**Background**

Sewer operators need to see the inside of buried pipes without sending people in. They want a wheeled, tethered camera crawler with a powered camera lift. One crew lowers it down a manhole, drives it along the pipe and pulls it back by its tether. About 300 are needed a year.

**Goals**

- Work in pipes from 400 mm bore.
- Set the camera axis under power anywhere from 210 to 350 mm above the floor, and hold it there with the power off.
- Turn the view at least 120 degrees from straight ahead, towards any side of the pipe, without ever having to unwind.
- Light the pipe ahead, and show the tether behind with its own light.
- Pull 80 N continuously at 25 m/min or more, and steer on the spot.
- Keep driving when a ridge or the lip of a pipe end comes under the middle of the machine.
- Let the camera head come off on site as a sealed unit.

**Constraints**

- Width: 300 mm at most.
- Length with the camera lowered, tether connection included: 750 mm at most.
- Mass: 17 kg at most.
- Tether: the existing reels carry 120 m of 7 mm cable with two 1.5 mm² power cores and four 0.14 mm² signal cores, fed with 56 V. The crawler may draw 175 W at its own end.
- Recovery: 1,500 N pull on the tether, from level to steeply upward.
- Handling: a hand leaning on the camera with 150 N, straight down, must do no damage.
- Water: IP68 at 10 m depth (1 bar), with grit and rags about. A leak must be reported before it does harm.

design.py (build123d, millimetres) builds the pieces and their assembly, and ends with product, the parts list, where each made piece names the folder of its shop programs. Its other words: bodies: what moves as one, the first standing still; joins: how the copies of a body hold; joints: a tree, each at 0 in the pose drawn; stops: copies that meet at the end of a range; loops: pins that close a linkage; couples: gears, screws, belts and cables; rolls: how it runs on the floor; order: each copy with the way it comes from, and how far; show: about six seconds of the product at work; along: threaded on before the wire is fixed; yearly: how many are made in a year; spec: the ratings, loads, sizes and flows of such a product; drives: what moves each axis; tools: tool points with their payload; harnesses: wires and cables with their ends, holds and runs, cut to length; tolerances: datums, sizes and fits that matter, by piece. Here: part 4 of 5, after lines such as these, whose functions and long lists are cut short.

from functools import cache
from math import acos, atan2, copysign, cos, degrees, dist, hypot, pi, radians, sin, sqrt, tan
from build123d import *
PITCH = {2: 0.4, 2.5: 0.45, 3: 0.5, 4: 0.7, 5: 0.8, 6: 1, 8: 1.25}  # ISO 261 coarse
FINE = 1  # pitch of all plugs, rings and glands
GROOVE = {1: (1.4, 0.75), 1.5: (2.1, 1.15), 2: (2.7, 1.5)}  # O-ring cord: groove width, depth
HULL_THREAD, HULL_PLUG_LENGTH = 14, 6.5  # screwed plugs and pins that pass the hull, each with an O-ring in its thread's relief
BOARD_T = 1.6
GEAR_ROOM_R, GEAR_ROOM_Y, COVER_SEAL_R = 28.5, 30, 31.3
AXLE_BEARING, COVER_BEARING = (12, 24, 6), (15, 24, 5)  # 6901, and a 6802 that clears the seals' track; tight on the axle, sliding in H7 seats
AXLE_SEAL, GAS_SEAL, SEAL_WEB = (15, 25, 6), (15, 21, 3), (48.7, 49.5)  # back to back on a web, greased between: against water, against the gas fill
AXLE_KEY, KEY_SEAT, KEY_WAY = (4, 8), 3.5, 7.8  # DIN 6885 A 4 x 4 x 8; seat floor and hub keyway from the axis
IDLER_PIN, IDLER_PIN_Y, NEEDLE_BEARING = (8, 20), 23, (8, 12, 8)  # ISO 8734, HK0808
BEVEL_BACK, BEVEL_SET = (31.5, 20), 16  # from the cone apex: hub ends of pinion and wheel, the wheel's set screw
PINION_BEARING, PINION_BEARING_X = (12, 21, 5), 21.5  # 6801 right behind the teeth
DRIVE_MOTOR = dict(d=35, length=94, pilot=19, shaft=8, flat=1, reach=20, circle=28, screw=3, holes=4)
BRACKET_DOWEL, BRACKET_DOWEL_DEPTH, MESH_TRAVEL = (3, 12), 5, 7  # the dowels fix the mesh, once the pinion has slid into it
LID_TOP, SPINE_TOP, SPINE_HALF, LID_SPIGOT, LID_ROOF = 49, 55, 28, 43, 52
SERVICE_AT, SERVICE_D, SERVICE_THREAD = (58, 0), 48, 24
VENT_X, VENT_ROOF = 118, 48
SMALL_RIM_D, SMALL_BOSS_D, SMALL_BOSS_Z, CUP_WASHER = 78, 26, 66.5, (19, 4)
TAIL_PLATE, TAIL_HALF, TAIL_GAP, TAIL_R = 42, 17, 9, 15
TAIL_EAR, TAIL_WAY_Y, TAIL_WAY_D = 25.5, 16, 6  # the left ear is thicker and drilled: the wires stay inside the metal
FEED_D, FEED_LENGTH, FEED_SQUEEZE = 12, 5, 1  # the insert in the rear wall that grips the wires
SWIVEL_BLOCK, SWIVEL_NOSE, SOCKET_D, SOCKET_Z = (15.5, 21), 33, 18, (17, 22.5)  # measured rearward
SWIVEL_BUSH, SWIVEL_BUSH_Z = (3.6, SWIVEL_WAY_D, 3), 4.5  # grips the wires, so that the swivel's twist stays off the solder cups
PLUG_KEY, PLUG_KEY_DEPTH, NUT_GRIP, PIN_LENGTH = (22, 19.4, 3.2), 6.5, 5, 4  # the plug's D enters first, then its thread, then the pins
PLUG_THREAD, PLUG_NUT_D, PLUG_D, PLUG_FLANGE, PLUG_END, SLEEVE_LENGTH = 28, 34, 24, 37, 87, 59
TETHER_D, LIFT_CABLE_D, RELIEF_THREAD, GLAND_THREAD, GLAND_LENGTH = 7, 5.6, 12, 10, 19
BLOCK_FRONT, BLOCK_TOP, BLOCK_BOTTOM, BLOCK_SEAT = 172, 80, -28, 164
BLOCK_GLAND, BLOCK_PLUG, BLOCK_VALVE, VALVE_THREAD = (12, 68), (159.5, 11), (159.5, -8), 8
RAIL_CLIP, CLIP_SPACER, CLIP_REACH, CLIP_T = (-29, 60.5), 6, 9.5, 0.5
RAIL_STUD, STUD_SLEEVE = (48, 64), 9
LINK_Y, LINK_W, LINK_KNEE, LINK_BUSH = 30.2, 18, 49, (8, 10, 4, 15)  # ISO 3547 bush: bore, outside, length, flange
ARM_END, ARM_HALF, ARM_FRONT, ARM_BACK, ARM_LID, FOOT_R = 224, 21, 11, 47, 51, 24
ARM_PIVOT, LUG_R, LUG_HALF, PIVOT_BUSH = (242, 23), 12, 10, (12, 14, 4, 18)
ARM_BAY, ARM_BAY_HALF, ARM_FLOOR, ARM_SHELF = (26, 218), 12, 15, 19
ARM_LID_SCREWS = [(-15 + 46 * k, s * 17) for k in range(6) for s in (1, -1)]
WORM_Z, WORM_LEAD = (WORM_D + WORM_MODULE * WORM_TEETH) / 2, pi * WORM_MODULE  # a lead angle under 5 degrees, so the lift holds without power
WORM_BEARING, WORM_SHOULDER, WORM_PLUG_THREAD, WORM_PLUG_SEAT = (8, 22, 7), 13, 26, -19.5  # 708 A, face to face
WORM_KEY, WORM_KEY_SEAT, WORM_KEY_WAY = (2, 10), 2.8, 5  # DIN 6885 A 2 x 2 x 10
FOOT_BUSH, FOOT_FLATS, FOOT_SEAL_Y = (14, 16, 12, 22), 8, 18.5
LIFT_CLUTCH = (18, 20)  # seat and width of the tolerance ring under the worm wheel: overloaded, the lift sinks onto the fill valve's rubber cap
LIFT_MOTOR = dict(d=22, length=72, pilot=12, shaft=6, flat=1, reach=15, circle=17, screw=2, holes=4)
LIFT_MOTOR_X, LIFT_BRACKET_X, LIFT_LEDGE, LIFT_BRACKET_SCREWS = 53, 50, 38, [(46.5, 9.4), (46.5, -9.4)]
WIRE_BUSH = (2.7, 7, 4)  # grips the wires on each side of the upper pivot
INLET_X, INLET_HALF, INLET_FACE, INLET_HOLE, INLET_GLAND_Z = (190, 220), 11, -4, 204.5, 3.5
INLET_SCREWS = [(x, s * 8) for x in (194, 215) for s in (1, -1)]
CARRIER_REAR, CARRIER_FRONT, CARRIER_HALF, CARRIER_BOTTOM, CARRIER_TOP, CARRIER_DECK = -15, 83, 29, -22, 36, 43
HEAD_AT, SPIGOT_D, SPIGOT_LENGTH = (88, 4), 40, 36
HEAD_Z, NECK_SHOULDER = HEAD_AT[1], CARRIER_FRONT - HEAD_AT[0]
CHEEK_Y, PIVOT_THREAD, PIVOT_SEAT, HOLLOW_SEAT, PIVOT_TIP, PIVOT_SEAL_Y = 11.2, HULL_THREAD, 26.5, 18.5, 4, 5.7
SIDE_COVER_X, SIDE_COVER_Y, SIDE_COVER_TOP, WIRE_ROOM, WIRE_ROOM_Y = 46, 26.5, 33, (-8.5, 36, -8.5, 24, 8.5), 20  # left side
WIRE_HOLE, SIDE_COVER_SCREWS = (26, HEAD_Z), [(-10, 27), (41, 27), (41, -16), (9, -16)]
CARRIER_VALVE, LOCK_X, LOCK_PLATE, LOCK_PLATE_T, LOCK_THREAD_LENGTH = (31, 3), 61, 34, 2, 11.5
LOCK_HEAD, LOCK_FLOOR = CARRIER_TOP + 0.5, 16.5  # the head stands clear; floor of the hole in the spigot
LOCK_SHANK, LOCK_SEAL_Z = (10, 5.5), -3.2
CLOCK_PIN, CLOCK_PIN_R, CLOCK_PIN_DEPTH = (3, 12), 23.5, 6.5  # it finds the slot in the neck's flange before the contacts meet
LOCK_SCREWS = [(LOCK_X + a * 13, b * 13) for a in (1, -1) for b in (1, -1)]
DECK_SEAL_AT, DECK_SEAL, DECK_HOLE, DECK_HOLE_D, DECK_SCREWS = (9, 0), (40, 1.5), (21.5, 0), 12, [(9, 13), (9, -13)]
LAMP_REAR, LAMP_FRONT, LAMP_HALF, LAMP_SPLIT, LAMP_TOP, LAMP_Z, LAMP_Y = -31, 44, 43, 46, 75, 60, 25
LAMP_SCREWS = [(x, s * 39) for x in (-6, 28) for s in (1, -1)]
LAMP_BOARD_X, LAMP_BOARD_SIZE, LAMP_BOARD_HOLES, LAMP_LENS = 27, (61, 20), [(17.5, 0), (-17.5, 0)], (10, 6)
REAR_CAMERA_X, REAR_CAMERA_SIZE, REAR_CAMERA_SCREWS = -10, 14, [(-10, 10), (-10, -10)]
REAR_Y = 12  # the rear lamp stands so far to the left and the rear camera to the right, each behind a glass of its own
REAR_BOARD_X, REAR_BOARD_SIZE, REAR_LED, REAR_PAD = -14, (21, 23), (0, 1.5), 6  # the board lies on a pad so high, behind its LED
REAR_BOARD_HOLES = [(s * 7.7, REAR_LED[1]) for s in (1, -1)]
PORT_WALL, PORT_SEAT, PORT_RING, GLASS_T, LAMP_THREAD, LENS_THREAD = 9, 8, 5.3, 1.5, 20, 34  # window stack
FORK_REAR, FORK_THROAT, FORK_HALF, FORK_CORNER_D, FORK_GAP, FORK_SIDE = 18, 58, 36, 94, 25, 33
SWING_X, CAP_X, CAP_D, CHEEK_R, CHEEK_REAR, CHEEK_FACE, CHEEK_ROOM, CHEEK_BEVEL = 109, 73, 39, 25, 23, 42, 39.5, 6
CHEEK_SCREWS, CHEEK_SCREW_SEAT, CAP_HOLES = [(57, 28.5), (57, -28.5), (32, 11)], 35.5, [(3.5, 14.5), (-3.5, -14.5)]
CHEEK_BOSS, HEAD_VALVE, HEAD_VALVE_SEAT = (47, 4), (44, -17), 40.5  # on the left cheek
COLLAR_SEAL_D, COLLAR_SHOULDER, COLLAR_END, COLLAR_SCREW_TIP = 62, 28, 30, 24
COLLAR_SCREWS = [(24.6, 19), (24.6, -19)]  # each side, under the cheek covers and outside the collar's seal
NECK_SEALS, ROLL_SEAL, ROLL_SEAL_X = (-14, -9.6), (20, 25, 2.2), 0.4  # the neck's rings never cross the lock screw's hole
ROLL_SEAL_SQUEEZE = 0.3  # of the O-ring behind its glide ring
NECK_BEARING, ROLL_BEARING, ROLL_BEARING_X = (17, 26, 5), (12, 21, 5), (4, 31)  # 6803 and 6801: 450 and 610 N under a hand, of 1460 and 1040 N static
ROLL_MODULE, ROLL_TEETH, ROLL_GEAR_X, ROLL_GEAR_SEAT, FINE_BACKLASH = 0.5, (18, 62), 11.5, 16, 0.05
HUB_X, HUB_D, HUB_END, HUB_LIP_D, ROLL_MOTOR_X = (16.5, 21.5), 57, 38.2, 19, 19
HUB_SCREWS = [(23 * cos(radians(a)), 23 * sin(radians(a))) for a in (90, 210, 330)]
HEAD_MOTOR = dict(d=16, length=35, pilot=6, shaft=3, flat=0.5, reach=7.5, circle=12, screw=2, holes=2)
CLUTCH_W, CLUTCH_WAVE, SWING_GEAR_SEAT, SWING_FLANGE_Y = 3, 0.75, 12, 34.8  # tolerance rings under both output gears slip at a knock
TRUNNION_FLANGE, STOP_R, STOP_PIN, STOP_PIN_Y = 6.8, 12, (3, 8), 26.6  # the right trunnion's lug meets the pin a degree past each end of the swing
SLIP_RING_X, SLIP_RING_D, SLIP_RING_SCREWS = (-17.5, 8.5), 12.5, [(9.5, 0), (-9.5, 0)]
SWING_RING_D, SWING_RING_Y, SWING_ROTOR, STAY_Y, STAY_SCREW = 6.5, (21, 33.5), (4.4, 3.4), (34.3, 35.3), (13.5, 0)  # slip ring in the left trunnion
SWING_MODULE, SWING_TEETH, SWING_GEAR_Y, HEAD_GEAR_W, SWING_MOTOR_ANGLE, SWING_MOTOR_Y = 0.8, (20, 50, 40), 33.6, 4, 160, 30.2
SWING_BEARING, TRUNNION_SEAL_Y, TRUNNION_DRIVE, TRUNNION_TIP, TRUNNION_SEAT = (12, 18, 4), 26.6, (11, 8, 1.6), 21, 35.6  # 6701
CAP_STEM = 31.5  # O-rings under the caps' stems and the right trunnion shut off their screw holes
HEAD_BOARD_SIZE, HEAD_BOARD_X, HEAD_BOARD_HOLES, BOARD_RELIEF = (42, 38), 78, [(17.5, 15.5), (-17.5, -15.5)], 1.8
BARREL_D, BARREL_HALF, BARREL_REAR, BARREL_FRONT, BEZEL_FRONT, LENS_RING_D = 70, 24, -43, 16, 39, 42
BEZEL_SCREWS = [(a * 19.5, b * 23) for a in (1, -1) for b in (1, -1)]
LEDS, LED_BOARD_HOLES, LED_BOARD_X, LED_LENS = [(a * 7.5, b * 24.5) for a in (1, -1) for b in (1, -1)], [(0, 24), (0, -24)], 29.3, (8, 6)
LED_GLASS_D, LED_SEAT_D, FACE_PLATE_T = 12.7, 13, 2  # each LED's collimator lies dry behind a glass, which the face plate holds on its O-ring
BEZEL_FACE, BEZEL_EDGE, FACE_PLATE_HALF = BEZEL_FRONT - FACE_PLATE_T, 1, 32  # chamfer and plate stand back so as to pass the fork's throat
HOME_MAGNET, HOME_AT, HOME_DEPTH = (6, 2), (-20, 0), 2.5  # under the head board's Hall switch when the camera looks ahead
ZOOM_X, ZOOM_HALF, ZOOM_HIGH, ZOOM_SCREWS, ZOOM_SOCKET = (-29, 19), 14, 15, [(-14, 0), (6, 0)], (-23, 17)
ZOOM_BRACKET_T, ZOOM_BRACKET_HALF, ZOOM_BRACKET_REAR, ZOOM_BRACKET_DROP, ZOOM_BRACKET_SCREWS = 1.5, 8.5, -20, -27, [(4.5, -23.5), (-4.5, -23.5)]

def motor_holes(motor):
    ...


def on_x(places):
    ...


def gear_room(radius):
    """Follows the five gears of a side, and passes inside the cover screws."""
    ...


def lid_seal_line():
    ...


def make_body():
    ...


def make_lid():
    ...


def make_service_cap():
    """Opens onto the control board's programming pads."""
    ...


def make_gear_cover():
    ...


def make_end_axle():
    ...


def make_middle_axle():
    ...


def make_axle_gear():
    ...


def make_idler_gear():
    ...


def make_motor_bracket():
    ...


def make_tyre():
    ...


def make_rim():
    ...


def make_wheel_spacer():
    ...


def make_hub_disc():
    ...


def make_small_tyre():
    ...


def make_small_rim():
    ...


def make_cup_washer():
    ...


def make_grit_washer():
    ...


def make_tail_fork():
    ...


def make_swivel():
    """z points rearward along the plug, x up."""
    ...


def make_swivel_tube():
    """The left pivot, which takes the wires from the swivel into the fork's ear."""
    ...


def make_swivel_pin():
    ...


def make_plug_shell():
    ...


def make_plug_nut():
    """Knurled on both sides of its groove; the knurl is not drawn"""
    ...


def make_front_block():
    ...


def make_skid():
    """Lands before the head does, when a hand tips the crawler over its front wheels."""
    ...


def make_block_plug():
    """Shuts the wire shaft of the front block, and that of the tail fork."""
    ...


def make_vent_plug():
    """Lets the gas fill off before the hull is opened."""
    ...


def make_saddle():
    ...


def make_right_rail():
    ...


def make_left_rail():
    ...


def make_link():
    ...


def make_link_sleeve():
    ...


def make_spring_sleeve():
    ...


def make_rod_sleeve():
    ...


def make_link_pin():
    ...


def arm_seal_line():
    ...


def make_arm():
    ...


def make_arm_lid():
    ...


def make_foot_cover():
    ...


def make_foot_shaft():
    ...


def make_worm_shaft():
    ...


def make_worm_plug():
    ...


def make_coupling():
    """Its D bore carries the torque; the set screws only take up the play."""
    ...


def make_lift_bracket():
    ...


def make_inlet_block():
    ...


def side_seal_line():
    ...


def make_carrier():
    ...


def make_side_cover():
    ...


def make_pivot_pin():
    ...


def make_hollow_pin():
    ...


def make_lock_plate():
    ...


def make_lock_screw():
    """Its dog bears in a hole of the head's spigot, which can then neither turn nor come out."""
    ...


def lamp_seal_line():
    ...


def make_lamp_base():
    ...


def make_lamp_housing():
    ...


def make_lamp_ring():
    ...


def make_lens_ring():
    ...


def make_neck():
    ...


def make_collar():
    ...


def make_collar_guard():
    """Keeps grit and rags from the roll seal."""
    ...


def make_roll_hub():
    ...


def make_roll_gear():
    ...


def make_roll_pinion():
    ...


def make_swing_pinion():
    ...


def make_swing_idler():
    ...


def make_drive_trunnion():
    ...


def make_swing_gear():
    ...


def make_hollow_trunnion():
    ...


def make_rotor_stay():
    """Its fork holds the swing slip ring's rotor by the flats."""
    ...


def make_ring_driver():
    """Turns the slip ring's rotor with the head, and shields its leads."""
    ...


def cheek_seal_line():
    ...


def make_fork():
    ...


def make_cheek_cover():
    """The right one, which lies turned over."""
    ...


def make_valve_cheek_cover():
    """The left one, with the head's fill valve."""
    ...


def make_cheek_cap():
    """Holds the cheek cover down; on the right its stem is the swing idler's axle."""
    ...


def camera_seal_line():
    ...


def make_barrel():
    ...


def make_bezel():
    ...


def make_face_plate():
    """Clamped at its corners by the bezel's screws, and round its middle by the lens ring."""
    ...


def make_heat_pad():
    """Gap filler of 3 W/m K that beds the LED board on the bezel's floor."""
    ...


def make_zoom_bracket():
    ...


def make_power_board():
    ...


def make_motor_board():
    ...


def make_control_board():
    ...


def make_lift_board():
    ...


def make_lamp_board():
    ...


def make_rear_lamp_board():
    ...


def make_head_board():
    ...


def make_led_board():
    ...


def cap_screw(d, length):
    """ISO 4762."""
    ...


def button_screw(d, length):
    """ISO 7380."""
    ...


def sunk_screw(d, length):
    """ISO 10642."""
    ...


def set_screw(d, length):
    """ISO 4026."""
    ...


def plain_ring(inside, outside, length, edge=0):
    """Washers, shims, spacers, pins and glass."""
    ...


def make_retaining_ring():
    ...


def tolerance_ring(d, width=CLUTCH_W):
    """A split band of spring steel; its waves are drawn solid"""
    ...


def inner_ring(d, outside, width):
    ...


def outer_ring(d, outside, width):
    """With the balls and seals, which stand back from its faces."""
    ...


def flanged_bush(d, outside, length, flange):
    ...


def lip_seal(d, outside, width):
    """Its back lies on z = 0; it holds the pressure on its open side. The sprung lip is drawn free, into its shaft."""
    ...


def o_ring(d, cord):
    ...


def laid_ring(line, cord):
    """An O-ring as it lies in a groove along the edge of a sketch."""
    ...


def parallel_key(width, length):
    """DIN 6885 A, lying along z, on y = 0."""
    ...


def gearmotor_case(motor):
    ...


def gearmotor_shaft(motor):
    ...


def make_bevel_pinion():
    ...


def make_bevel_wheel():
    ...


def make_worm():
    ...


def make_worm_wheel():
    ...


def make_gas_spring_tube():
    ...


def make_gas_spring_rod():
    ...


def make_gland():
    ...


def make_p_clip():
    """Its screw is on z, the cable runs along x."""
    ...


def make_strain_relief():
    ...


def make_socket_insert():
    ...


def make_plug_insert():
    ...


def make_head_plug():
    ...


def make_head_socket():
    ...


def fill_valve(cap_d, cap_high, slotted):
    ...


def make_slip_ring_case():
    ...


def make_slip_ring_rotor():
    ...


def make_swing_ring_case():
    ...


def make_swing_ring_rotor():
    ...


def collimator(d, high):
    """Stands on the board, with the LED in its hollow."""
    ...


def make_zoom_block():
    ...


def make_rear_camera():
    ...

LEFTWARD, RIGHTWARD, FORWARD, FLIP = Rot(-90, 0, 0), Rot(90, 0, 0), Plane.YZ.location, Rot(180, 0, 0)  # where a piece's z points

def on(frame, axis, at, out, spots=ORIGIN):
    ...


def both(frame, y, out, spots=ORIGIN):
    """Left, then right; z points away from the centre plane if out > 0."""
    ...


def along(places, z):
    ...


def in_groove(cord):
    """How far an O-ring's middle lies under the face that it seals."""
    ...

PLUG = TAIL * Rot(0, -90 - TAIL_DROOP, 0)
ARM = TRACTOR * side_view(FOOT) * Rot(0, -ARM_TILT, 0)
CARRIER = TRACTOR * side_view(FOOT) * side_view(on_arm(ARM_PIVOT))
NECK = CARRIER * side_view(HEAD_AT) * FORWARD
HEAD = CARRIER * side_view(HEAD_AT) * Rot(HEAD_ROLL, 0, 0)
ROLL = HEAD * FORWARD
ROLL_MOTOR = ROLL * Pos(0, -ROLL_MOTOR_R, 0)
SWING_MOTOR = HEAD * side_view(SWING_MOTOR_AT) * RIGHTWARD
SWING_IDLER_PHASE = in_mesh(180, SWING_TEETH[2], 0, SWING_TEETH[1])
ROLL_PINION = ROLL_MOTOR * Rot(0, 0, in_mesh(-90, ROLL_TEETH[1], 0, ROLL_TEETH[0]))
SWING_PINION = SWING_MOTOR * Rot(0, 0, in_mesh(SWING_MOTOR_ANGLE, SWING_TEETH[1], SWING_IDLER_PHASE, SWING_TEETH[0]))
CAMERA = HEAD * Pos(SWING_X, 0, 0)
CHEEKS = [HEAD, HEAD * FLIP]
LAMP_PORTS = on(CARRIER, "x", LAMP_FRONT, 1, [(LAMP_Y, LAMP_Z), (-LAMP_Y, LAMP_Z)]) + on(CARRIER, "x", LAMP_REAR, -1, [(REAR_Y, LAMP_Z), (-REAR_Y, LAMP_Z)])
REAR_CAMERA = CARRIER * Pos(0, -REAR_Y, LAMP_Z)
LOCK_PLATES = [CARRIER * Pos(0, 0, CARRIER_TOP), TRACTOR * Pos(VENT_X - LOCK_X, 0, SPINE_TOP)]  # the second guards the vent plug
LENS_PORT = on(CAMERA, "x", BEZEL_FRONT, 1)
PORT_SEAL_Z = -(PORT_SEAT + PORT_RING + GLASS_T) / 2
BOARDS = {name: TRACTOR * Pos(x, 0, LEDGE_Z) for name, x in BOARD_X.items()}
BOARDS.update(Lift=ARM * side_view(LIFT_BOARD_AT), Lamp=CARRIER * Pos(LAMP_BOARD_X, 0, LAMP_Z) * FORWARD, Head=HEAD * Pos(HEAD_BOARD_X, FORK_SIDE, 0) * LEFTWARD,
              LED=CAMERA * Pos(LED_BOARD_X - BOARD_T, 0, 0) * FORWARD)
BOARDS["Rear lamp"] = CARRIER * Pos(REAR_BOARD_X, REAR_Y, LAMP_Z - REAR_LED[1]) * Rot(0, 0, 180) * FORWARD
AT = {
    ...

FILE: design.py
    "Lift bracket screw": on(ARM, "z", LIFT_LEDGE + 3, 1, LIFT_BRACKET_SCREWS),
    "Arm seal": along([ARM], ARM_BACK - in_groove(1.5)),
    "Arm lid screw": on(ARM, "z", ARM_LID, 1, ARM_LID_SCREWS),
    "Inlet seal": on(ARM, "z", ARM_FRONT - in_groove(1.5), -1, on_x([INLET_HOLE])),
    "Inlet screw": on(ARM, "z", INLET_FACE, -1, INLET_SCREWS),
    "Lug plug": on(ARM, "x", ARM_PIVOT[0] + LUG_R - 0.7, 1, [(0, ARM_PIVOT[1])]),
    "Pivot bush": both(ARM, LUG_HALF, 1, [ARM_PIVOT]),
    # carrier and lamp module
    "Pivot pin": on(CARRIER, "y", -PIVOT_SEAT, -1),
    "Hollow pin": on(CARRIER, "y", HOLLOW_SEAT, 1),
    "Wire bush": on(ARM, "x", ARM_BAY[1] + WIRE_BUSH[2], -1, [(0, ARM_PIVOT[1])]) + on(CARRIER, "y", HOLLOW_SEAT - WIRE_BUSH[2], 1),
    "Swivel bush": on(PLUG, "z", SWIVEL_BUSH_Z, 1),
    "Pivot seal": both(CARRIER, PIVOT_SEAL_Y, 1),
    "Side cover seal": [CARRIER * Pos(0, SIDE_COVER_Y - in_groove(1.5), 0) * RIGHTWARD],
    "Side cover screw": on(CARRIER, "y", CARRIER_HALF, 1, SIDE_COVER_SCREWS),
    "Fill valve": on(CARRIER, "y", 3 - CARRIER_HALF, -1, [CARRIER_VALVE]) + on(HEAD, "y", HEAD_VALVE_SEAT, 1, [HEAD_VALVE]),
    "Lock plate": LOCK_PLATES,
    "Lock plate screw": [at for plate in LOCK_PLATES for at in on(plate, "z", LOCK_PLATE_T, 1, LOCK_SCREWS)],
    "Lock screw": on(CARRIER, "z", LOCK_HEAD, 1, on_x([LOCK_X])),
    "Lock seal": on(CARRIER, "z", LOCK_HEAD + LOCK_SEAL_Z, 1, on_x([LOCK_X])),
    "Clock pin": on(CARRIER, "x", CARRIER_FRONT - CLOCK_PIN_DEPTH, 1, [(CLOCK_PIN_R, HEAD_Z)]),
    "Deck seal": on(CARRIER, "z", CARRIER_DECK - in_groove(1.5), 1, [DECK_SEAL_AT]),
    "Deck screw": on(CARRIER, "z", LAMP_SPLIT, 1, DECK_SCREWS),
    "Lamp seal": along([CARRIER], LAMP_SPLIT + in_groove(1.5)),
    "Lamp screw": on(CARRIER, "z", CARRIER_DECK, -1, LAMP_SCREWS),
    "Purge screw": on(CARRIER, "z", LAMP_TOP, 1, [DECK_SEAL_AT]),
    "Lamp ring": LAMP_PORTS,
    "Lamp lens": on(BOARDS["Lamp"], "z", BOARD_T, 1, on_x((LAMP_Y, -LAMP_Y))),
    "Lamp glass": along(LAMP_PORTS, -PORT_RING - GLASS_T),
    "Lamp glass seal": along(LAMP_PORTS, PORT_SEAL_Z),
    "Rear lamp lens": on(BOARDS["Rear lamp"], "z", BOARD_T, 1, [REAR_LED]),
    "Rear camera": [REAR_CAMERA],
    "Rear camera screw": on(REAR_CAMERA, "z", 1.5 - REAR_CAMERA_SIZE / 2, 1, REAR_CAMERA_SCREWS),
    # head
    "Neck seal": [NECK * Pos(0, 0, x) for x in NECK_SEALS],
    "Collar seal": along([ROLL], COLLAR_END - GROOVE[1][0] / 2),
    "Collar screw": both(HEAD, COLLAR_SCREW_TIP + 8, 1, COLLAR_SCREWS),
    "Roll seal": along([ROLL], ROLL_SEAL_X),
    "Roll gear": along([ROLL], ROLL_GEAR_X),
    "Roll pinion": along([ROLL_PINION], ROLL_GEAR_X),
    "Roll motor": [ROLL_MOTOR * Pos(0, 0, ROLL_MOTOR_X) * FLIP],
    "Roll motor shaft": [ROLL_PINION * Pos(0, 0, ROLL_MOTOR_X) * FLIP],
    **dict.fromkeys(("Neck bearing", "Neck bearing inner"), along([NECK], ROLL_BEARING_X[0])),
    **dict.fromkeys(("Roll bearing", "Roll bearing inner"), along([NECK], ROLL_BEARING_X[1])),
    "Retaining ring": along([NECK], ROLL_BEARING_X[0] + NECK_BEARING[2] + 0.05),
    "Hub screw": on(ROLL, "z", HUB_X[1], 1, HUB_SCREWS),
    "Slip ring screw": on(NECK, "z", SLIP_RING_X[0] - 2, -1, SLIP_RING_SCREWS),
    "Fork": [HEAD],
    "Swing motor": along([SWING_MOTOR], SWING_MOTOR_Y),
    "Swing motor shaft": along([SWING_PINION], SWING_MOTOR_Y),
    "Swing pinion": along([SWING_PINION], SWING_GEAR_Y),
    "Swing idler": [HEAD * Pos(CAP_X, 0, 0) * RIGHTWARD * Rot(0, 0, SWING_IDLER_PHASE)],
    "Drive trunnion": [CAMERA * RIGHTWARD],
    "Swing gear": along([CAMERA * RIGHTWARD], SWING_FLANGE_Y),
    "Swing tolerance ring": along([CAMERA * RIGHTWARD], SWING_FLANGE_Y + (HEAD_GEAR_W - CLUTCH_W) / 2),
    "Roll tolerance ring": along([NECK], ROLL_GEAR_X + (HEAD_GEAR_W - CLUTCH_W) / 2),
    "Stop pin": on(CAMERA, "y", -STOP_PIN_Y, -1, on_x([STOP_R])),
    "Stem seal": both(HEAD, CAP_STEM - in_groove(1), 1, on_x([CAP_X])) + on(CAMERA, "y", -TRUNNION_TIP - in_groove(1), -1),
    "Trunnion screw": on(CAMERA, "y", -TRUNNION_SEAT, -1),
    **{name: [CAMERA * LEFTWARD] for name in ("Hollow trunnion", "Swing slip ring", "Rotor stay")},
    "Swing slip ring rotor": [CAMERA * LEFTWARD * Rot(0, 0, 90)],
    "Stay screw": on(CAMERA, "y", STAY_Y[1], 1, [STAY_SCREW]),
    "Trunnion seal": both(CAMERA, TRUNNION_SEAL_Y, 1),
    **dict.fromkeys(("Swing bearing", "Swing bearing inner"), both(CAMERA, FORK_SIDE - SWING_BEARING[2], 1)),
    "Small board screw": on(BOARDS["Head"], "z", BOARD_T, 1, HEAD_BOARD_HOLES) + on(BOARDS["Rear lamp"], "z", BOARD_T, 1, REAR_BOARD_HOLES),
    "Valve cheek cover": CHEEKS[:1],
    "Cheek cover": CHEEKS[1:],
    "Cheek seal": along([cheek * LEFTWARD for cheek in CHEEKS], FORK_SIDE - in_groove(1.5)),
    "Cheek screw": both(HEAD, CHEEK_SCREW_SEAT, 1, CHEEK_SCREWS),
    "Cheek cap": both(HEAD, 0, 1, on_x([CAP_X])),
    "Cap seal": both(HEAD, CHEEK_FACE - GROOVE[1][0] / 2, 1, on_x([CAP_X])),
    "Cap screw": both(HEAD, CHEEK_FACE + 1, 1, on_x([CAP_X])),
    # camera
    "Bezel seal": on(CAMERA, "x", BARREL_FRONT - in_groove(1), 1),
    "Bezel screw": on(CAMERA, "x", BEZEL_FRONT, 1, BEZEL_SCREWS),
    "Zoom screw": on(CAMERA, "z", -ZOOM_HIGH - ZOOM_BRACKET_T, -1, ZOOM_SCREWS) + on(CAMERA, "x", BARREL_FRONT + ZOOM_BRACKET_T, 1, ZOOM_BRACKET_SCREWS),
    "LED board screw": on(BOARDS["LED"], "z", 0, -1, LED_BOARD_HOLES),
    "LED lens": on(CAMERA, "x", LED_BOARD_X, 1, LEDS),
    "LED glass seal": on(CAMERA, "x", BEZEL_FACE - GLASS_T - in_groove(1), 1, LEDS),
    "LED glass": on(CAMERA, "x", BEZEL_FACE - GLASS_T, 1, LEDS),
    "Face plate": along([CAMERA * FORWARD], BEZEL_FACE),
    "Heat pad": along([BOARDS["LED"]], BOARD_T),
    "Home magnet": on(CAMERA, "y", BARREL_HALF - HOME_DEPTH, 1, [HOME_AT]),
    "Lens ring": LENS_PORT,
    "Window": along(LENS_PORT, -PORT_RING - GLASS_T),
    "Window seal": along(LENS_PORT, PORT_SEAL_Z),
}
AT["Cup washer screw"] = along(AT["Cup washer"], CUP_WASHER[1])
AT["Hull seal"] = along(AT["Block plug"] + AT["Vent plug"] + AT["Hollow pin"], -GROOVE[1.5][0] / 2)

if __name__ == "__main__":
    assembly = Compound(children=[
        *[at * make_body() for at in AT["Body"]],  # Body
        *[at * make_lid() for at in AT["Lid"]],  # Lid
        *[at * make_service_cap() for at in AT["Service cap"]],  # Service cap
        *[at * make_vent_plug() for at in AT["Vent plug"]],  # Vent plug
        *[at * make_gear_cover() for at in AT["Gear cover"]],  # Gear cover
        *[at * make_motor_bracket() for at in AT["Motor bracket"]],  # Motor bracket
        *[at * make_end_axle() for at in AT["End axle"]],  # End axle
        *[at * make_middle_axle() for at in AT["Middle axle"]],  # Middle axle
        *[at * make_axle_gear() for at in AT["Axle gear"]],  # Axle gear
        *[at * make_idler_gear() for at in AT["Idler gear"]],  # Idler gear
        *[at * make_grit_washer() for at in AT["Grit washer"]],  # Grit washer
        *[at * make_wheel_spacer() for at in AT["Wheel spacer"]],  # Wheel spacer
        *[at * make_rim() for at in AT["Rim"]],  # Rim
        *[at * make_tyre() for at in AT["Tyre"]],  # Tyre
        *[at * make_hub_disc() for at in AT["Hub disc"]],  # Hub disc
        *[at * make_small_rim() for at in AT["Small rim"]],  # Small rim
        *[at * make_small_tyre() for at in AT["Small tyre"]],  # Small tyre
        *[at * make_cup_washer() for at in AT["Cup washer"]],  # Cup washer
        *[at * make_tail_fork() for at in AT["Tail fork"]],  # Tail fork
        *[at * make_swivel() for at in AT["Swivel"]],  # Swivel
        *[at * make_swivel_pin() for at in AT["Swivel pin"]],  # Swivel pin
        *[at * make_swivel_tube() for at in AT["Swivel tube"]],  # Swivel tube
        *[at * make_plug_shell() for at in AT["Plug shell"]],  # Plug shell
        *[at * make_plug_nut() for at in AT["Plug nut"]],  # Plug nut
        *[at * make_front_block() for at in AT["Front block"]],  # Front block
        *[at * make_skid() for at in AT["Skid"]],  # Skid
        *[at * make_block_plug() for at in AT["Block plug"]],  # Block plug
        *[at * make_saddle() for at in AT["Saddle"]],  # Saddle
        *[at * make_left_rail() for at in AT["Left rail"]],  # Left rail

        *[at * make_right_rail() for at in AT["Right rail"]],  # Right rail
        *[at * make_link() for at in AT["Link"]],  # Link
        *[at * make_link_sleeve() for at in AT["Link sleeve"]],  # Link sleeve
        *[at * make_link_pin() for at in AT["Link pin"]],  # Link pin
        *[at * make_spring_sleeve() for at in AT["Spring sleeve"]],  # Spring sleeve
        *[at * make_rod_sleeve() for at in AT["Rod sleeve"]],  # Rod sleeve
        *[at * make_arm() for at in AT["Arm"]],  # Arm
        *[at * make_arm_lid() for at in AT["Arm lid"]],  # Arm lid
        *[at * make_foot_cover() for at in AT["Foot cover"]],  # Foot cover
        *[at * make_foot_shaft() for at in AT["Foot shaft"]],  # Foot shaft
        *[at * make_worm_shaft() for at in AT["Worm shaft"]],  # Worm shaft
        *[at * make_worm_plug() for at in AT["Worm plug"]],  # Worm plug
        *[at * make_coupling() for at in AT["Coupling"]],  # Coupling
        *[at * make_lift_bracket() for at in AT["Lift bracket"]],  # Lift bracket
        *[at * make_inlet_block() for at in AT["Inlet block"]],  # Inlet block
        *[at * make_carrier() for at in AT["Carrier"]],  # Carrier
        *[at * make_side_cover() for at in AT["Side cover"]],  # Side cover
        *[at * make_pivot_pin() for at in AT["Pivot pin"]],  # Pivot pin
        *[at * make_hollow_pin() for at in AT["Hollow pin"]],  # Hollow pin
        *[at * make_lock_plate() for at in AT["Lock plate"]],  # Lock plate
        *[at * make_lock_screw() for at in AT["Lock screw"]],  # Lock screw
        *[at * make_lamp_base() for at in AT["Lamp base"]],  # Lamp base
        *[at * make_lamp_housing() for at in AT["Lamp housing"]],  # Lamp housing
        *[at * make_lamp_ring() for at in AT["Lamp ring"]],  # Lamp ring
        *[at * make_neck() for at in AT["Neck"]],  # Neck
        *[at * make_collar() for at in AT["Collar"]],  # Collar
        *[at * make_collar_guard() for at in AT["Collar guard"]],  # Collar guard
        *[at * make_roll_hub() for at in AT["Roll hub"]],  # Roll hub
        *[at * make_roll_gear() for at in AT["Roll gear"]],  # Roll gear
        *[at * make_roll_pinion() for at in AT["Roll pinion"]],  # Roll pinion
        *[at * make_ring_driver() for at in AT["Ring driver"]],  # Ring driver
        *[at * make_fork() for at in AT["Fork"]],  # Fork
        *[at * make_cheek_cover() for at in AT["Cheek cover"]],  # Cheek cover
        *[at * make_valve_cheek_cover() for at in AT["Valve cheek cover"]],  # Valve cheek cover
        *[at * make_cheek_cap() for at in AT["Cheek cap"]],  # Cheek cap
        *[at * make_swing_pinion() for at in AT["Swing pinion"]],  # Swing pinion
        *[at * make_swing_idler() for at in AT["Swing idler"]],  # Swing idler
        *[at * make_swing_gear() for at in AT["Swing gear"]],  # Swing gear
        *[at * make_drive_trunnion() for at in AT["Drive trunnion"]],  # Drive trunnion
        *[at * make_hollow_trunnion() for at in AT["Hollow trunnion"]],  # Hollow trunnion
        *[at * make_rotor_stay() for at in AT["Rotor stay"]],  # Rotor stay
        *[at * make_barrel() for at in AT["Barrel"]],  # Barrel
        *[at * make_bezel() for at in AT["Bezel"]],  # Bezel
        *[at * make_face_plate() for at in AT["Face plate"]],  # Face plate
        *[at * make_heat_pad() for at in AT["Heat pad"]],  # Heat pad
        *[at * make_lens_ring() for at in AT["Lens ring"]],  # Lens ring
        *[at * make_zoom_bracket() for at in AT["Zoom bracket"]],  # Zoom bracket
        *[at * make_power_board() for at in AT["Power board"]],  # Power board
        *[at * make_motor_board() for at in AT["Motor board"]],  # Motor board
        *[at * make_control_board() for at in AT["Control board"]],  # Control board
        *[at * make_lift_board() for at in AT["Lift board"]],  # Lift board
        *[at * make_lamp_board() for at in AT["Lamp board"]],  # Lamp board
        *[at * make_rear_lamp_board() for at in AT["Rear lamp board"]],  # Rear lamp board
        *[at * make_head_board() for at in AT["Head board"]],  # Head board
        *[at * make_led_board() for at in AT["LED board"]],  # LED board
        *[at * gearmotor_case(DRIVE_MOTOR) for at in AT["Drive motor"]],  # Drive motor
        *[at * gearmotor_shaft(DRIVE_MOTOR) for at in AT["Drive motor shaft"]],  # Drive motor shaft
        *[at * gearmotor_case(LIFT_MOTOR) for at in AT["Lift motor"]],  # Lift motor
        *[at * gearmotor_shaft(LIFT_MOTOR) for at in AT["Lift motor shaft"]],  # Lift motor shaft
        *[at * gearmotor_case(HEAD_MOTOR) for at in AT["Roll motor"]],  # Roll motor
        *[at * gearmotor_shaft(HEAD_MOTOR) for at in AT["Roll motor shaft"]],  # Roll motor shaft
        *[at * gearmotor_case(HEAD_MOTOR) for at in AT["Swing motor"]],  # Swing motor
        *[at * gearmotor_shaft(HEAD_MOTOR) for at in AT["Swing motor shaft"]],  # Swing motor shaft
        *[at * make_bevel_pinion() for at in AT["Bevel pinion"]],  # Bevel pinion
        *[at * make_bevel_wheel() for at in AT["Bevel wheel"]],  # Bevel wheel
        *[at * make_worm() for at in AT["Worm"]],  # Worm
        *[at * make_worm_wheel() for at in AT["Worm wheel"]],  # Worm wheel
        *[at * outer_ring(*AXLE_BEARING) for at in AT["Axle bearing"]],  # Axle bearing
        *[at * inner_ring(*AXLE_BEARING) for at in AT["Axle bearing inner"]],  # Axle bearing inner
        *[at * outer_ring(*COVER_BEARING) for at in AT["Cover bearing"]],  # Cover bearing
        *[at * inner_ring(*COVER_BEARING) for at in AT["Cover bearing inner"]],  # Cover bearing inner
        *[at * outer_ring(*PINION_BEARING) for at in AT["Pinion bearing"]],  # Pinion bearing
        *[at * inner_ring(*PINION_BEARING) for at in AT["Pinion bearing inner"]],  # Pinion bearing inner
        *[at * outer_ring(*WORM_BEARING) for at in AT["Worm bearing"]],  # Worm bearing
        *[at * inner_ring(*WORM_BEARING) for at in AT["Worm bearing inner"]],  # Worm bearing inner
        *[at * outer_ring(*NECK_BEARING) for at in AT["Neck bearing"]],  # Neck bearing
        *[at * inner_ring(*NECK_BEARING) for at in AT["Neck bearing inner"]],  # Neck bearing inner
        *[at * outer_ring(*ROLL_BEARING) for at in AT["Roll bearing"]],  # Roll bearing
        *[at * inner_ring(*ROLL_BEARING) for at in AT["Roll bearing inner"]],  # Roll bearing inner
        *[at * outer_ring(*SWING_BEARING) for at in AT["Swing bearing"]],  # Swing bearing
        *[at * inner_ring(*SWING_BEARING) for at in AT["Swing bearing inner"]],  # Swing bearing inner
        *[at * plain_ring(*NEEDLE_BEARING, 0.4) for at in AT["Needle bearing"]],  # Needle bearing
        *[at * plain_ring(0, *IDLER_PIN, 0.6) for at in AT["Idler pin"]],  # Idler pin
        *[at * plain_ring(0, 4, 10, 0.4) for at in AT["Block dowel"]],  # Block dowel
        *[at * plain_ring(0, *BRACKET_DOWEL, 0.3) for at in AT["Bracket dowel"]],  # Bracket dowel
        *[at * plain_ring(0, *CLOCK_PIN, 0.3) for at in AT["Clock pin"]],  # Clock pin
        *[at * parallel_key(*AXLE_KEY) for at in AT["Axle key"]],  # Axle key
        *[at * parallel_key(*WORM_KEY) for at in AT["Worm key"]],  # Worm key
        *[at * plain_ring(12.1, 16, 1) for at in AT["Shim ring"]],  # Shim ring
        *[at * make_retaining_ring() for at in AT["Retaining ring"]],  # Retaining ring
        *[at * tolerance_ring(*LIFT_CLUTCH) for at in AT["Lift tolerance ring"]],  # Lift tolerance ring
        *[at * tolerance_ring(ROLL_GEAR_SEAT) for at in AT["Roll tolerance ring"]],  # Roll tolerance ring
        *[at * tolerance_ring(SWING_GEAR_SEAT) for at in AT["Swing tolerance ring"]],  # Swing tolerance ring
        *[at * plain_ring(0, *STOP_PIN, 0.3) for at in AT["Stop pin"]],  # Stop pin
        *[at * flanged_bush(*LINK_BUSH) for at in AT["Link bush"]],  # Link bush
        *[at * flanged_bush(*FOOT_BUSH) for at in AT["Foot bush"]],  # Foot bush
        *[at * flanged_bush(*PIVOT_BUSH) for at in AT["Pivot bush"]],  # Pivot bush
        *[at * lip_seal(*AXLE_SEAL) for at in AT["Axle seal"]],  # Axle seal
        *[at * lip_seal(*GAS_SEAL) for at in AT["Gas seal"]],  # Gas seal
        *[at * plain_ring(ROLL_SEAL[0] - 2 * ROLL_SEAL_SQUEEZE, *ROLL_SEAL[1:], 0.7) for at in AT["Roll seal"]],  # Roll seal
        *[at * make_gas_spring_tube() for at in AT["Gas spring"]],  # Gas spring
        *[at * make_gas_spring_rod() for at in AT["Gas spring rod"]],  # Gas spring rod
        *[at * make_slip_ring_case() for at in AT["Slip ring"]],  # Slip ring
        *[at * make_slip_ring_rotor() for at in AT["Slip ring rotor"]],  # Slip ring rotor
        *[at * make_swing_ring_case() for at in AT["Swing slip ring"]],  # Swing slip ring
        *[at * make_swing_ring_rotor() for at in AT["Swing slip ring rotor"]],  # Swing slip ring rotor
        *[at * make_zoom_block() for at in AT["Zoom camera"]],  # Zoom camera
        *[at * make_rear_camera() for at in AT["Rear camera"]],  # Rear camera
        *[at * plain_ring(0, LENS_THREAD - 1.4, GLASS_T, 0.2) for at in AT["Window"]],  # Window
        *[at * plain_ring(0, LAMP_THREAD - 1.4, GLASS_T, 0.2) for at in AT["Lamp glass"]],  # Lamp glass
        *[at * plain_ring(0, LED_GLASS_D, GLASS_T, 0.1) for at in AT["LED glass"]],  # LED glass
        *[at * collimator(LED_LENS[0] - 0.1, LED_LENS[1]) for at in AT["LED lens"]],  # LED lens
        *[at * collimator(*LAMP_LENS) for at in AT["Lamp lens"]],  # Lamp lens
        *[at * collimator(*LAMP_LENS) for at in AT["Rear lamp lens"]],  # Rear lamp lens
        *[at * plain_ring(0, *HOME_MAGNET, 0.2) for at in AT["Home magnet"]],  # Home magnet
        *[at * make_gland() for at in AT["Gland"]],  # Gland
        *[at * make_strain_relief() for at in AT["Strain relief"]],  # Strain relief
        *[at * make_socket_insert() for at in AT["Socket insert"]],  # Socket insert
        *[at * make_plug_insert() for at in AT["Plug insert"]],  # Plug insert
        *[at * make_head_plug() for at in AT["Head plug"]],  # Head plug
        *[at * make_head_socket() for at in AT["Head socket"]],  # Head socket
        *[at * plain_ring(4, FEED_D, FEED_LENGTH + FEED_SQUEEZE, 0.5) for at in AT["Sealing insert"]],  # Sealing insert
        *[at * plain_ring(*WIRE_BUSH, 0.5) for at in AT["Wire bush"]],  # Wire bush
        *[at * plain_ring(*SWIVEL_BUSH, 0.5) for at in AT["Swivel bush"]],  # Swivel bush
        *[at * fill_valve(18, 4, False) for at in AT["Body fill valve"]],  # Body fill valve
        *[at * fill_valve(13, 3, True) for at in AT["Fill valve"]],  # Fill valve
        *[at * make_p_clip() for at in AT["Cable clip"]],  # Cable clip
        *[at * plain_ring(3.2, 7, CLIP_SPACER) for at in AT["Clip spacer"]],  # Clip spacer
        *[at * plain_ring(5.3, 8, STUD_SLEEVE) for at in AT["Stud sleeve"]],  # Stud sleeve
        *[at * laid_ring(lid_seal_line(), 2) for at in AT["Lid seal"]],  # Lid seal
        *[at * laid_ring(gear_room(COVER_SEAL_R), 2) for at in AT["Gear cover seal"]],  # Gear cover seal
        *[at * laid_ring(arm_seal_line(), 1.5) for at in AT["Arm seal"]],  # Arm seal
        *[at * laid_ring(side_seal_line(), 1.5) for at in AT["Side cover seal"]],  # Side cover seal
        *[at * laid_ring(lamp_seal_line(), 1.5) for at in AT["Lamp seal"]],  # Lamp seal
        *[at * laid_ring(cheek_seal_line(), 1.5) for at in AT["Cheek seal"]],  # Cheek seal
        *[at * laid_ring(camera_seal_line(), 1) for at in AT["Bezel seal"]],  # Bezel seal
        *[at * o_ring(30, 1.5) for at in AT["Service cap seal"]],  # Service cap seal
        *[at * o_ring(30, 1.5) for at in AT["Window seal"]],  # Window seal
        *[at * o_ring(28, 2) for at in AT["Port seal"]],  # Port seal
        *[at * o_ring(16, 1) for at in AT["Plug seal"]],  # Plug seal
        *[at * o_ring(12, 1.5) for at in AT["Hull seal"]],  # Hull seal
        *[at * o_ring(16, 1.5) for at in AT["Tail seal"]],  # Tail seal
        *[at * o_ring(9.5, 1) for at in AT["Swivel seal"]],  # Swivel seal
        *[at * o_ring(8.5, 1) for at in AT["Lock seal"]],  # Lock seal
        *[at * o_ring(11.5, 1.5) for at in AT["Foot shaft seal"]],  # Foot shaft seal
        *[at * o_ring(39.5, 1.5) for at in AT["Foot cover seal"]],  # Foot cover seal
        *[at * o_ring(26, 1) for at in AT["Worm plug seal"]],  # Worm plug seal
        *[at * o_ring(14, 1.5) for at in AT["Inlet seal"]],  # Inlet seal
        *[at * o_ring(10.5, 1) for at in AT["Pivot seal"]],  # Pivot seal
        *[at * o_ring(40, 1.5) for at in AT["Deck seal"]],  # Deck seal
        *[at * o_ring(16, 1.5) for at in AT["Lamp glass seal"]],  # Lamp glass seal
        *[at * o_ring(10.5, 1) for at in AT["LED glass seal"]],  # LED glass seal
        *[at * o_ring(36.5, 2) for at in AT["Neck seal"]],  # Neck seal
        *[at * o_ring(9.5, 1.5) for at in AT["Trunnion seal"]],  # Trunnion seal
        *[at * o_ring(8, 1) for at in AT["Cap seal"]],  # Cap seal
        *[at * o_ring(60, 1) for at in AT["Collar seal"]],  # Collar seal
        *[at * o_ring(6, 1) for at in AT["Stem seal"]],  # Stem seal
        *[at * sunk_screw(4, 12) for at in AT["Gear cover screw"]],  # Gear cover screw
        *[at * set_screw(4, 4) for at in AT["Bevel set screw"]],  # Bevel set screw
        *[at * cap_screw(3, 20) for at in AT["Drive motor screw"]],  # Drive motor screw
        *[at * cap_screw(3, 10) for at in AT["Bracket screw"]],  # Bracket screw
        *[at * cap_screw(2.5, 6) for at in AT["Board screw"]],  # Board screw
        *[at * button_screw(3, 10) for at in AT["Lid screw"]],  # Lid screw
        *[at * button_screw(3, 10) for at in AT["Rail clip screw"]],  # Rail clip screw
        *[at * cap_screw(6, 20) for at in AT["Wheel screw"]],  # Wheel screw
        *[at * button_screw(5, 16) for at in AT["Disc screw"]],  # Disc screw
        *[at * sunk_screw(6, 16) for at in AT["Cup washer screw"]],  # Cup washer screw
        *[at * cap_screw(4, 16) for at in AT["Tail screw"]],  # Tail screw
        *[at * cap_screw(5, 25) for at in AT["Block screw"]],  # Block screw
        *[at * cap_screw(4, 12) for at in AT["Skid screw"]],  # Skid screw
        *[at * cap_screw(5, 16) for at in AT["Saddle screw"]],  # Saddle screw
        *[at * button_screw(4, 12) for at in AT["Rail screw"]],  # Rail screw
        *[at * button_screw(4, 25) for at in AT["Pivot screw"]],  # Pivot screw
        *[at * cap_screw(5, 12) for at in AT["Stud screw"]],  # Stud screw
        *[at * button_screw(3, 5) for at in AT["Arm clip screw"]],  # Arm clip screw
        *[at * button_screw(4, 14) for at in AT["Spring screw"]],  # Spring screw
        *[at * sunk_screw(4, 16) for at in AT["Link pin screw"]],  # Link pin screw
        *[at * sunk_screw(2.5, 8) for at in AT["Foot cover screw"]],  # Foot cover screw
        *[at * sunk_screw(2.5, 8) for at in AT["Side cover screw"]],  # Side cover screw
        *[at * sunk_screw(2.5, 8) for at in AT["Lamp screw"]],  # Lamp screw
        *[at * set_screw(3, 4) for at in AT["Coupling screw"]],  # Coupling screw
        *[at * sunk_screw(2, 6) for at in AT["Motor screw"]],  # Motor screw
        *[at * sunk_screw(2, 6) for at in AT["Lock plate screw"]],  # Lock plate screw
        *[at * cap_screw(2.5, 8) for at in AT["Lift bracket screw"]],  # Lift bracket screw
        *[at * cap_screw(2.5, 10) for at in AT["Hub screw"]],  # Hub screw
        *[at * sunk_screw(2, 8) for at in AT["Arm lid screw"]],  # Arm lid screw
        *[at * cap_screw(2.5, 20) for at in AT["Inlet screw"]],  # Inlet screw
        *[at * set_screw(8, 6) for at in AT["Lug plug"]],  # Lug plug
        *[at * button_screw(4, 10) for at in AT["Deck screw"]],  # Deck screw
        *[at * button_screw(3, 4) for at in AT["Purge screw"]],  # Purge screw
        *[at * cap_screw(2, 6) for at in AT["Rear camera screw"]],  # Rear camera screw
        *[at * cap_screw(2.5, 6) for at in AT["Slip ring screw"]],  # Slip ring screw
        *[at * cap_screw(2, 6) for at in AT["Stay screw"]],  # Stay screw
        *[at * cap_screw(2, 6) for at in AT["Small board screw"]],  # Small board screw
        *[at * cap_screw(2, 4) for at in AT["LED board screw"]],  # LED board screw
        *[at * cap_screw(2, 5) for at in AT["Zoom screw"]],  # Zoom screw
        *[at * cap_screw(3, 20) for at in AT["Trunnion screw"]],  # Trunnion screw
        *[at * cap_screw(2, 6) for at in AT["Cheek screw"]],  # Cheek screw
        *[at * set_screw(3, 8) for at in AT["Collar screw"]],  # Collar screw
        *[at * sunk_screw(3, 16) for at in AT["Cap screw"]],  # Cap screw
        *[at * sunk_screw(2.5, 30) for at in AT["Bezel screw"]],  # Bezel screw
    ])


# ================================================================ parts list
ALUMINIUM, STAINLESS, BRASS = "aluminium 6061-T6", "stainless steel 316", "brass C360"
SHAFT_STEEL, GEAR_STEEL = "stainless steel 420", "alloy steel 42CrMo4"  # both come as quenched and tempered bar, yield 600 MPa or more
SHEET = STAINLESS
SILVER, BLACK, STEEL, TREAD = "anodised aluminium", "black anodised aluminium", "stainless steel", "#38383c rubber"
DRIVE_UNIT = "planetary gear motor 35 mm, 36 V 60 W, 44:1, 136 rpm, 2.1 N m, Hall encoder"
LIFT_UNIT = "planetary gear motor 22 mm, 24 V 15 W, 166:1, 40 rpm, 1.4 N m, Hall encoder"
ROLL_UNIT = "planetary gear motor 16 mm, 12 V 1.5 W, 296:1, 26 rpm, 0.33 N m, Hall encoder"
SWING_UNIT = "planetary gear motor 16 mm, 12 V 1.5 W, 600:1, 13 rpm, 0.35 N m, Hall encoder"
SWING_RING = "capsule slip ring 6.5 mm, 8 ways, 1 A"
THRUST_BEARING = "angular contact ball bearing 708 A, 8 x 22 x 7"


def screwed(male, d, start, end, pitch=None):
    return {"male": male, "d": d, "pitch": pitch or PITCH[d], "from": list(start), "to": list(end)}


def motor_threads(motor):
    return [screwed(False, motor["screw"], (x, y, 0), (x, y, -2.4 * motor["screw"])) for x, y in motor_holes(motor)]


def unit(name, material, finish, grams, threads=(), **more):
    return {"bought": name, "material": material, "finish": finish, "grams": grams, **({"threads": threads} if threads else {}), **more}


def plug_thread(d, length, start=0):
    return [screwed(True, d, (0, 0, -start), (0, 0, -length), FINE)]


def hull_socket(mouth, depth=HULL_PLUG_LENGTH + 1.5):
    return screwed(False, HULL_THREAD, *[(mouth * Pos(0, 0, -z)).position for z in (GROOVE[1.5][0], depth)], FINE)


def a4(name):
    return {"bought": name, "finish": STEEL}


VALVE_THREADS = plug_thread(VALVE_THREAD, 5)
MADE = {
    "Body": (ALUMINIUM, SILVER),
    "Lid": (ALUMINIUM, BLACK),
    "Service cap": (ALUMINIUM, SILVER),
    "Vent plug": (STAINLESS, STEEL),
    "Gear cover": (ALUMINIUM, SILVER),
    "Motor bracket": (ALUMINIUM, SILVER),
    "End axle": (SHAFT_STEEL, STEEL),
    "Middle axle": (SHAFT_STEEL, STEEL),
    "Axle gear": (GEAR_STEEL, "blackened steel"),
    "Idler gear": (GEAR_STEEL, "blackened steel"),
    "Grit washer": ("acetal (POM)", "black plastic"),
    "Wheel spacer": (ALUMINIUM, SILVER),
    "Rim": (ALUMINIUM, SILVER),
    "Tyre": ("rubber NR", TREAD),
    "Hub disc": (ALUMINIUM, SILVER),
    "Small rim": (ALUMINIUM, SILVER),
    "Small tyre": ("rubber NR", TREAD),
    "Cup washer": (STAINLESS, STEEL),
    "Tail fork": (STAINLESS, STEEL),
    "Swivel": (BRASS, "nickel"),
    "Swivel pin": (STAINLESS, STEEL),
    "Swivel tube": (SHAFT_STEEL, STEEL),
    "Plug shell": (STAINLESS, STEEL),
    "Plug nut": (STAINLESS, STEEL),
    "Front block": (ALUMINIUM, SILVER),
    "Skid": (ALUMINIUM, SILVER),
    "Block plug": (STAINLESS, STEEL),
    "Saddle": (ALUMINIUM, SILVER),
    "Left rail": (SHEET, STEEL),
    "Right rail": (SHEET, STEEL),
    "Link": (SHEET, STEEL),
    "Link sleeve": (STAINLESS, STEEL),
    "Link pin": (STAINLESS, STEEL),
    "Spring sleeve": (STAINLESS, STEEL),
    "Rod sleeve": (STAINLESS, STEEL),
    "Arm": (ALUMINIUM, SILVER),
    "Arm lid": (ALUMINIUM, SILVER),
    "Foot cover": (ALUMINIUM, SILVER),
    "Foot shaft": (SHAFT_STEEL, STEEL),
    "Worm shaft": (SHAFT_STEEL, STEEL),
    "Worm plug": (STAINLESS, STEEL),
    "Coupling": (SHAFT_STEEL, STEEL),
    "Lift bracket": (ALUMINIUM, SILVER),
    "Inlet block": (ALUMINIUM, SILVER),
    "Carrier": (ALUMINIUM, SILVER),
    "Side cover": (ALUMINIUM, SILVER),
    "Pivot pin": (STAINLESS, STEEL),
    "Hollow pin": (STAINLESS, STEEL),
    "Lock plate": (ALUMINIUM, "#4a5068 anodised aluminium"),
    "Lock screw": (STAINLESS, STEEL),
    "Lamp base": (ALUMINIUM, SILVER),
    "Lamp housing": (ALUMINIUM, SILVER),
    "Lamp ring": (STAINLESS, STEEL),
    "Neck": (SHAFT_STEEL, "blackened steel"),
    "Collar": (ALUMINIUM, SILVER),
    "Collar guard": ("acetal (POM)", "black plastic"),
    "Roll hub": (ALUMINIUM, SILVER),
    "Roll gear": (SHAFT_STEEL, STEEL),
    "Roll pinion": (BRASS, "brass"),
    "Ring driver": (BRASS, "brass"),
    "Fork": (ALUMINIUM, SILVER),
    "Cheek cover": (ALUMINIUM, SILVER),
    "Valve cheek cover": (ALUMINIUM, SILVER),
    "Cheek cap": (STAINLESS, STEEL),
    "Swing pinion": (SHAFT_STEEL, STEEL),
    "Swing idler": (BRASS, "brass"),
    "Swing gear": (SHAFT_STEEL, STEEL),
    "Drive trunnion": (SHAFT_STEEL, STEEL),
    "Hollow trunnion": (SHAFT_STEEL, STEEL),
    "Rotor stay": (ALUMINIUM, SILVER),
    "Barrel": (ALUMINIUM, SILVER),
    "Bezel": (STAINLESS, STEEL),
    "Face plate": (STAINLESS, STEEL),
    "Heat pad": ("silicone", "grey rubber"),
    "Lens ring": (STAINLESS, "blackened steel"),
    "Zoom bracket": ("aluminium 5052-H32", "aluminium"),
    "Power board": ("FR4", "green"),
    "Motor board": ("FR4", "green"),
    "Control board": ("FR4", "green"),
    "Lift board": ("FR4", "green"),
    "Lamp board": ("FR4", "green"),
    "Rear lamp board": ("FR4", "green"),
    "Head board": ("FR4", "green"),
    "LED board": ("FR4", "green"),
}
FINE_THREADS = {  # where two made pieces screw together
    "Lid": [screwed(False, SERVICE_THREAD, (*SERVICE_AT, SPINE_TOP), (*SERVICE_AT, LID_TOP), FINE), hull_socket(Pos(VENT_X, 0, SPINE_TOP), SPINE_TOP - VENT_ROOF)],
    "Service cap": plug_thread(SERVICE_THREAD, SPINE_TOP - LID_TOP),
    "Vent plug": plug_thread(HULL_THREAD, HULL_PLUG_LENGTH),
    "Tail fork": [screwed(False, 10, (0, -TAIL_HALF, 0), (0, -TAIL_GAP, 0), FINE), hull_socket(Pos(0, TAIL_EAR, 0) * LEFTWARD)],
    "Swivel pin": plug_thread(10, TAIL_HALF - TAIL_GAP),
    "Swivel": [screwed(True, PLUG_THREAD, (0, 0, SWIVEL_BLOCK[1]), (0, 0, SWIVEL_NOSE), FINE)],
    "Plug nut": [screwed(False, PLUG_THREAD, (0, 0, SWIVEL_NOSE - NUT_GRIP), (0, 0, PLUG_FLANGE - 3), FINE)],
    "Front block": [hull_socket(Pos(*BLOCK_PLUG, BLOCK_TOP))],
    "Block plug": plug_thread(HULL_THREAD, HULL_PLUG_LENGTH),
    "Arm": [screwed(False, WORM_PLUG_THREAD, (WORM_PLUG_SEAT, 0, WORM_Z), (0.3 - WORM_SHOULDER, 0, WORM_Z), FINE)],
    "Worm plug": plug_thread(WORM_PLUG_THREAD, -WORM_PLUG_SEAT - WORM_SHOULDER),
    "Carrier": [screwed(False, PIVOT_THREAD, (0, -PIVOT_SEAT, 0), (0, -CHEEK_Y, 0), FINE), hull_socket(Pos(0, HOLLOW_SEAT, 0) * LEFTWARD, HOLLOW_SEAT - CHEEK_Y),
                screwed(False, 8, (LOCK_X, 0, CARRIER_TOP - LOCK_SHANK[1]), (LOCK_X, 0, HEAD_Z + SPIGOT_D / 2), FINE)],
    "Pivot pin": plug_thread(PIVOT_THREAD, PIVOT_SEAT - CHEEK_Y - 0.2),
    "Hollow pin": plug_thread(PIVOT_THREAD, HOLLOW_SEAT - CHEEK_Y - 0.2),
    "Lock screw": plug_thread(8, LOCK_THREAD_LENGTH, LOCK_SHANK[1]),
    "Lamp housing": [screwed(False, LAMP_THREAD, (x, s * y, LAMP_Z), (x - copysign(PORT_RING + 1, x), s * y, LAMP_Z), FINE) for x, y in ((LAMP_FRONT, LAMP_Y), (LAMP_REAR, REAR_Y)) for s in (1, -1)],
    "Lamp ring": plug_thread(LAMP_THREAD, PORT_RING),
    "Bezel": [screwed(False, LENS_THREAD, (BEZEL_FACE, 0, 0), (BEZEL_FRONT - PORT_RING - 1, 0, 0), FINE)],
    "Lens ring": plug_thread(LENS_THREAD, PORT_RING),
}
BOUGHT = {  # all screws are A4 stainless and set in thread locker, those that pass a wall in thread sealant; these are not listed as joins
    "Drive motor": unit(DRIVE_UNIT, "steel", "steel", 490, motor_threads(DRIVE_MOTOR)),
    "Drive motor shaft": unit(DRIVE_UNIT, "steel", "steel", 12),
    "Lift motor": unit(LIFT_UNIT, "steel", "steel", 135, motor_threads(LIFT_MOTOR)),
    "Lift motor shaft": unit(LIFT_UNIT, "steel", "steel", 5),
    "Roll motor": unit(ROLL_UNIT, "steel", "steel", 31, motor_threads(HEAD_MOTOR)),
    "Roll motor shaft": unit(ROLL_UNIT, "steel", "steel", 1),
    "Swing motor": unit(SWING_UNIT, "steel", "steel", 32, motor_threads(HEAD_MOTOR)),
    "Swing motor shaft": unit(SWING_UNIT, "steel", "steel", 1),
    "Bevel pinion": unit("bevel gear module 1.25, 15 teeth, 2:1 set, hardened, D bore, hub ground to 12 k5", "steel C45", "blackened steel", 13),
    "Bevel wheel": unit("bevel gear module 1.25, 30 teeth, 2:1 set, hardened", "steel C45", "blackened steel", 48, [screwed(False, 4, (-10, 0, BEVEL_SET), (-6, 0, BEVEL_SET))]),
    "Worm": unit("worm module 1.5, 1 start, of a matched 24:1 set, case-hardened and ground", "alloy steel 16MnCr5", "steel", 50),
    "Worm wheel": unit("worm wheel module 1.5, 24 teeth, of a matched 24:1 set, hobbed with a throat", "phosphor bronze", "bronze", 127),
    "Axle bearing": {"bought": "BEARING 6901"},
    "Axle bearing inner": {"bought": "BEARING 6901"},
    "Cover bearing": {"bought": "BEARING 6802"},
    "Cover bearing inner": {"bought": "BEARING 6802"},
    "Pinion bearing": {"bought": "BEARING 6801"},
    "Pinion bearing inner": {"bought": "BEARING 6801"},
    "Worm bearing": unit(THRUST_BEARING, "bearing steel 100Cr6", "steel", 8.5),
    "Worm bearing inner": unit(THRUST_BEARING, "bearing steel 100Cr6", "steel", 3.5),
    "Neck bearing": {"bought": "BEARING 6803"},
    "Neck bearing inner": {"bought": "BEARING 6803"},
    "Roll bearing": {"bought": "BEARING 6801"},
    "Roll bearing inner": {"bought": "BEARING 6801"},
    "Swing bearing": unit("thin-section ball bearing 6701, 12 x 18 x 4", "bearing steel 100Cr6", "steel", 2),
    "Swing bearing inner": unit("thin-section ball bearing 6701, 12 x 18 x 4", "bearing steel 100Cr6", "steel", 1.1),
    "Needle bearing": unit("drawn cup needle bearing HK0808, 8 x 12 x 8", "bearing steel 100Cr6", "steel", 2.7),
    "Idler pin": unit("hardened dowel pin ISO 8734 8 x 20", "bearing steel 100Cr6", "steel", 7.8),
    "Block dowel": {"bought": "ISO2338 4x10"},
    "Bracket dowel": {"bought": "ISO2338 3x12"},
    "Clock pin": {"bought": "ISO2338 3x12"},
    "Axle key": unit("parallel key DIN6885 A 4 x 4 x 8", "steel C45", "steel", 0.9),
    "Worm key": unit("parallel key DIN6885 A 2 x 2 x 10", "steel C45", "steel", 0.3),
    "Shim ring": unit("shim ring 12 x 16 x 1", "spring steel", "steel", 0.7),
    "Retaining ring": unit("snap ring (circlip) SW 17, groove 16.4 x 1.3", "spring steel", "blackened steel", 0.9, flexible=True),
    "Lift tolerance ring": unit("tolerance ring (spring clip) 18 x 20, slips at 22 N m", "spring steel", "steel", 1.8, flexible=True),
    "Roll tolerance ring": unit("tolerance ring (spring clip) 16 x 3, slips at 1.4 N m", "spring steel", "steel", 0.2, flexible=True),
    "Swing tolerance ring": unit("tolerance ring (spring clip) 12 x 3, slips at 0.8 N m", "spring steel", "steel", 0.2, flexible=True),
    "Stop pin": unit("hardened dowel pin ISO 8734 3 x 8", "bearing steel 100Cr6", "steel", 0.4),
    "Link bush": unit("flanged plain bush 8 x 10 x 4, plastic", "filled pa6 with solid lubricant", "dark grey plastic", 0.3),
    "Foot bush": unit("flanged plain bush 14 x 16 x 12, plastic", "filled pa6 with solid lubricant", "dark grey plastic", 1.1),
    "Pivot bush": unit("flanged plain bush 12 x 14 x 4, plastic", "filled pa6 with solid lubricant", "dark grey plastic", 0.4),
    "Axle seal": unit("rotary shaft pressure seal 15 x 25 x 6, type BABSL, 10 bar, nbr, stainless spring", "rubber NBR", "black rubber", 4.5),
    "Gas seal": unit("rotary shaft seal 15 x 21 x 3, nbr", "rubber NBR", "black rubber", 1.3),
    "Roll seal": unit("double-acting rotary seal 20 x 25 x 2.2, PTFE glide ring on an nbr O-ring, 100 bar", "rubber NBR", "black rubber", 0.6),
    "Gas spring": unit("gas spring with eyes 4/12, stroke 35, length 127, 125 N", "mild steel S235", "black paint", 30),
    "Gas spring rod": unit("gas spring with eyes 4/12, stroke 35, length 127, 125 N", "stainless steel 316", "chrome", 9),

    "Slip ring": unit("capsule slip ring 12.5 mm, 12 ways paired as 6, 2 A", "PBT-GF30", "black plastic", 8),
    "Slip ring rotor": unit("capsule slip ring 12.5 mm, 12 ways paired as 6, 2 A", "PBT-GF30", "black plastic", 2),
    "Swing slip ring": unit(SWING_RING, "PBT-GF30", "black plastic", 1.5),
    "Swing slip ring rotor": unit(SWING_RING, "PBT-GF30", "black plastic", 0.5),
    "Zoom camera": unit("10x zoom block camera, autofocus, 12 V 3 W", "PC", "black plastic", 80, [screwed(False, 2, (x, y, -ZOOM_HIGH), (x, y, 4.5 - ZOOM_HIGH)) for x, y in ZOOM_SCREWS]),
    "Rear camera": unit("miniature camera 14 x 14, 5 V 0.5 W", "PC", "black plastic", 6),
    "Window": unit("sapphire window 32.6 x 1.5", "glass", "clear", 5),
    "Lamp glass": unit("toughened glass window 18.6 x 1.5", "glass", "clear", 1),
    "LED glass": unit("toughened glass window 12.7 x 1.5", "glass", "clear", 0.5),
    "LED lens": unit("LED collimator lens 8 x 6, 25 degrees", "PC", "clear", 0.3),
    "Lamp lens": unit("LED collimator lens 10 x 6, 25 degrees", "PC", "clear", 0.4),
    "Rear lamp lens": unit("LED collimator lens 10 x 6, 45 degrees", "PC", "clear", 0.4),
    "Home magnet": {"bought": "MAGNET 6x2"},
    "Gland": unit("cable gland M10 x 1 for 4 to 6 mm cable, IP68", "brass", "nickel", 12, [screwed(True, GLAND_THREAD, (0, 0, 0), (0, 0, -5), FINE)]),
    "Strain relief": unit("cable gland M12 x 1 with spring bend guard for 7 mm cable", "stainless steel 304", "stainless steel", 30, [screwed(True, RELIEF_THREAD, (0, 0, 0), (0, 0, -8), FINE)]),
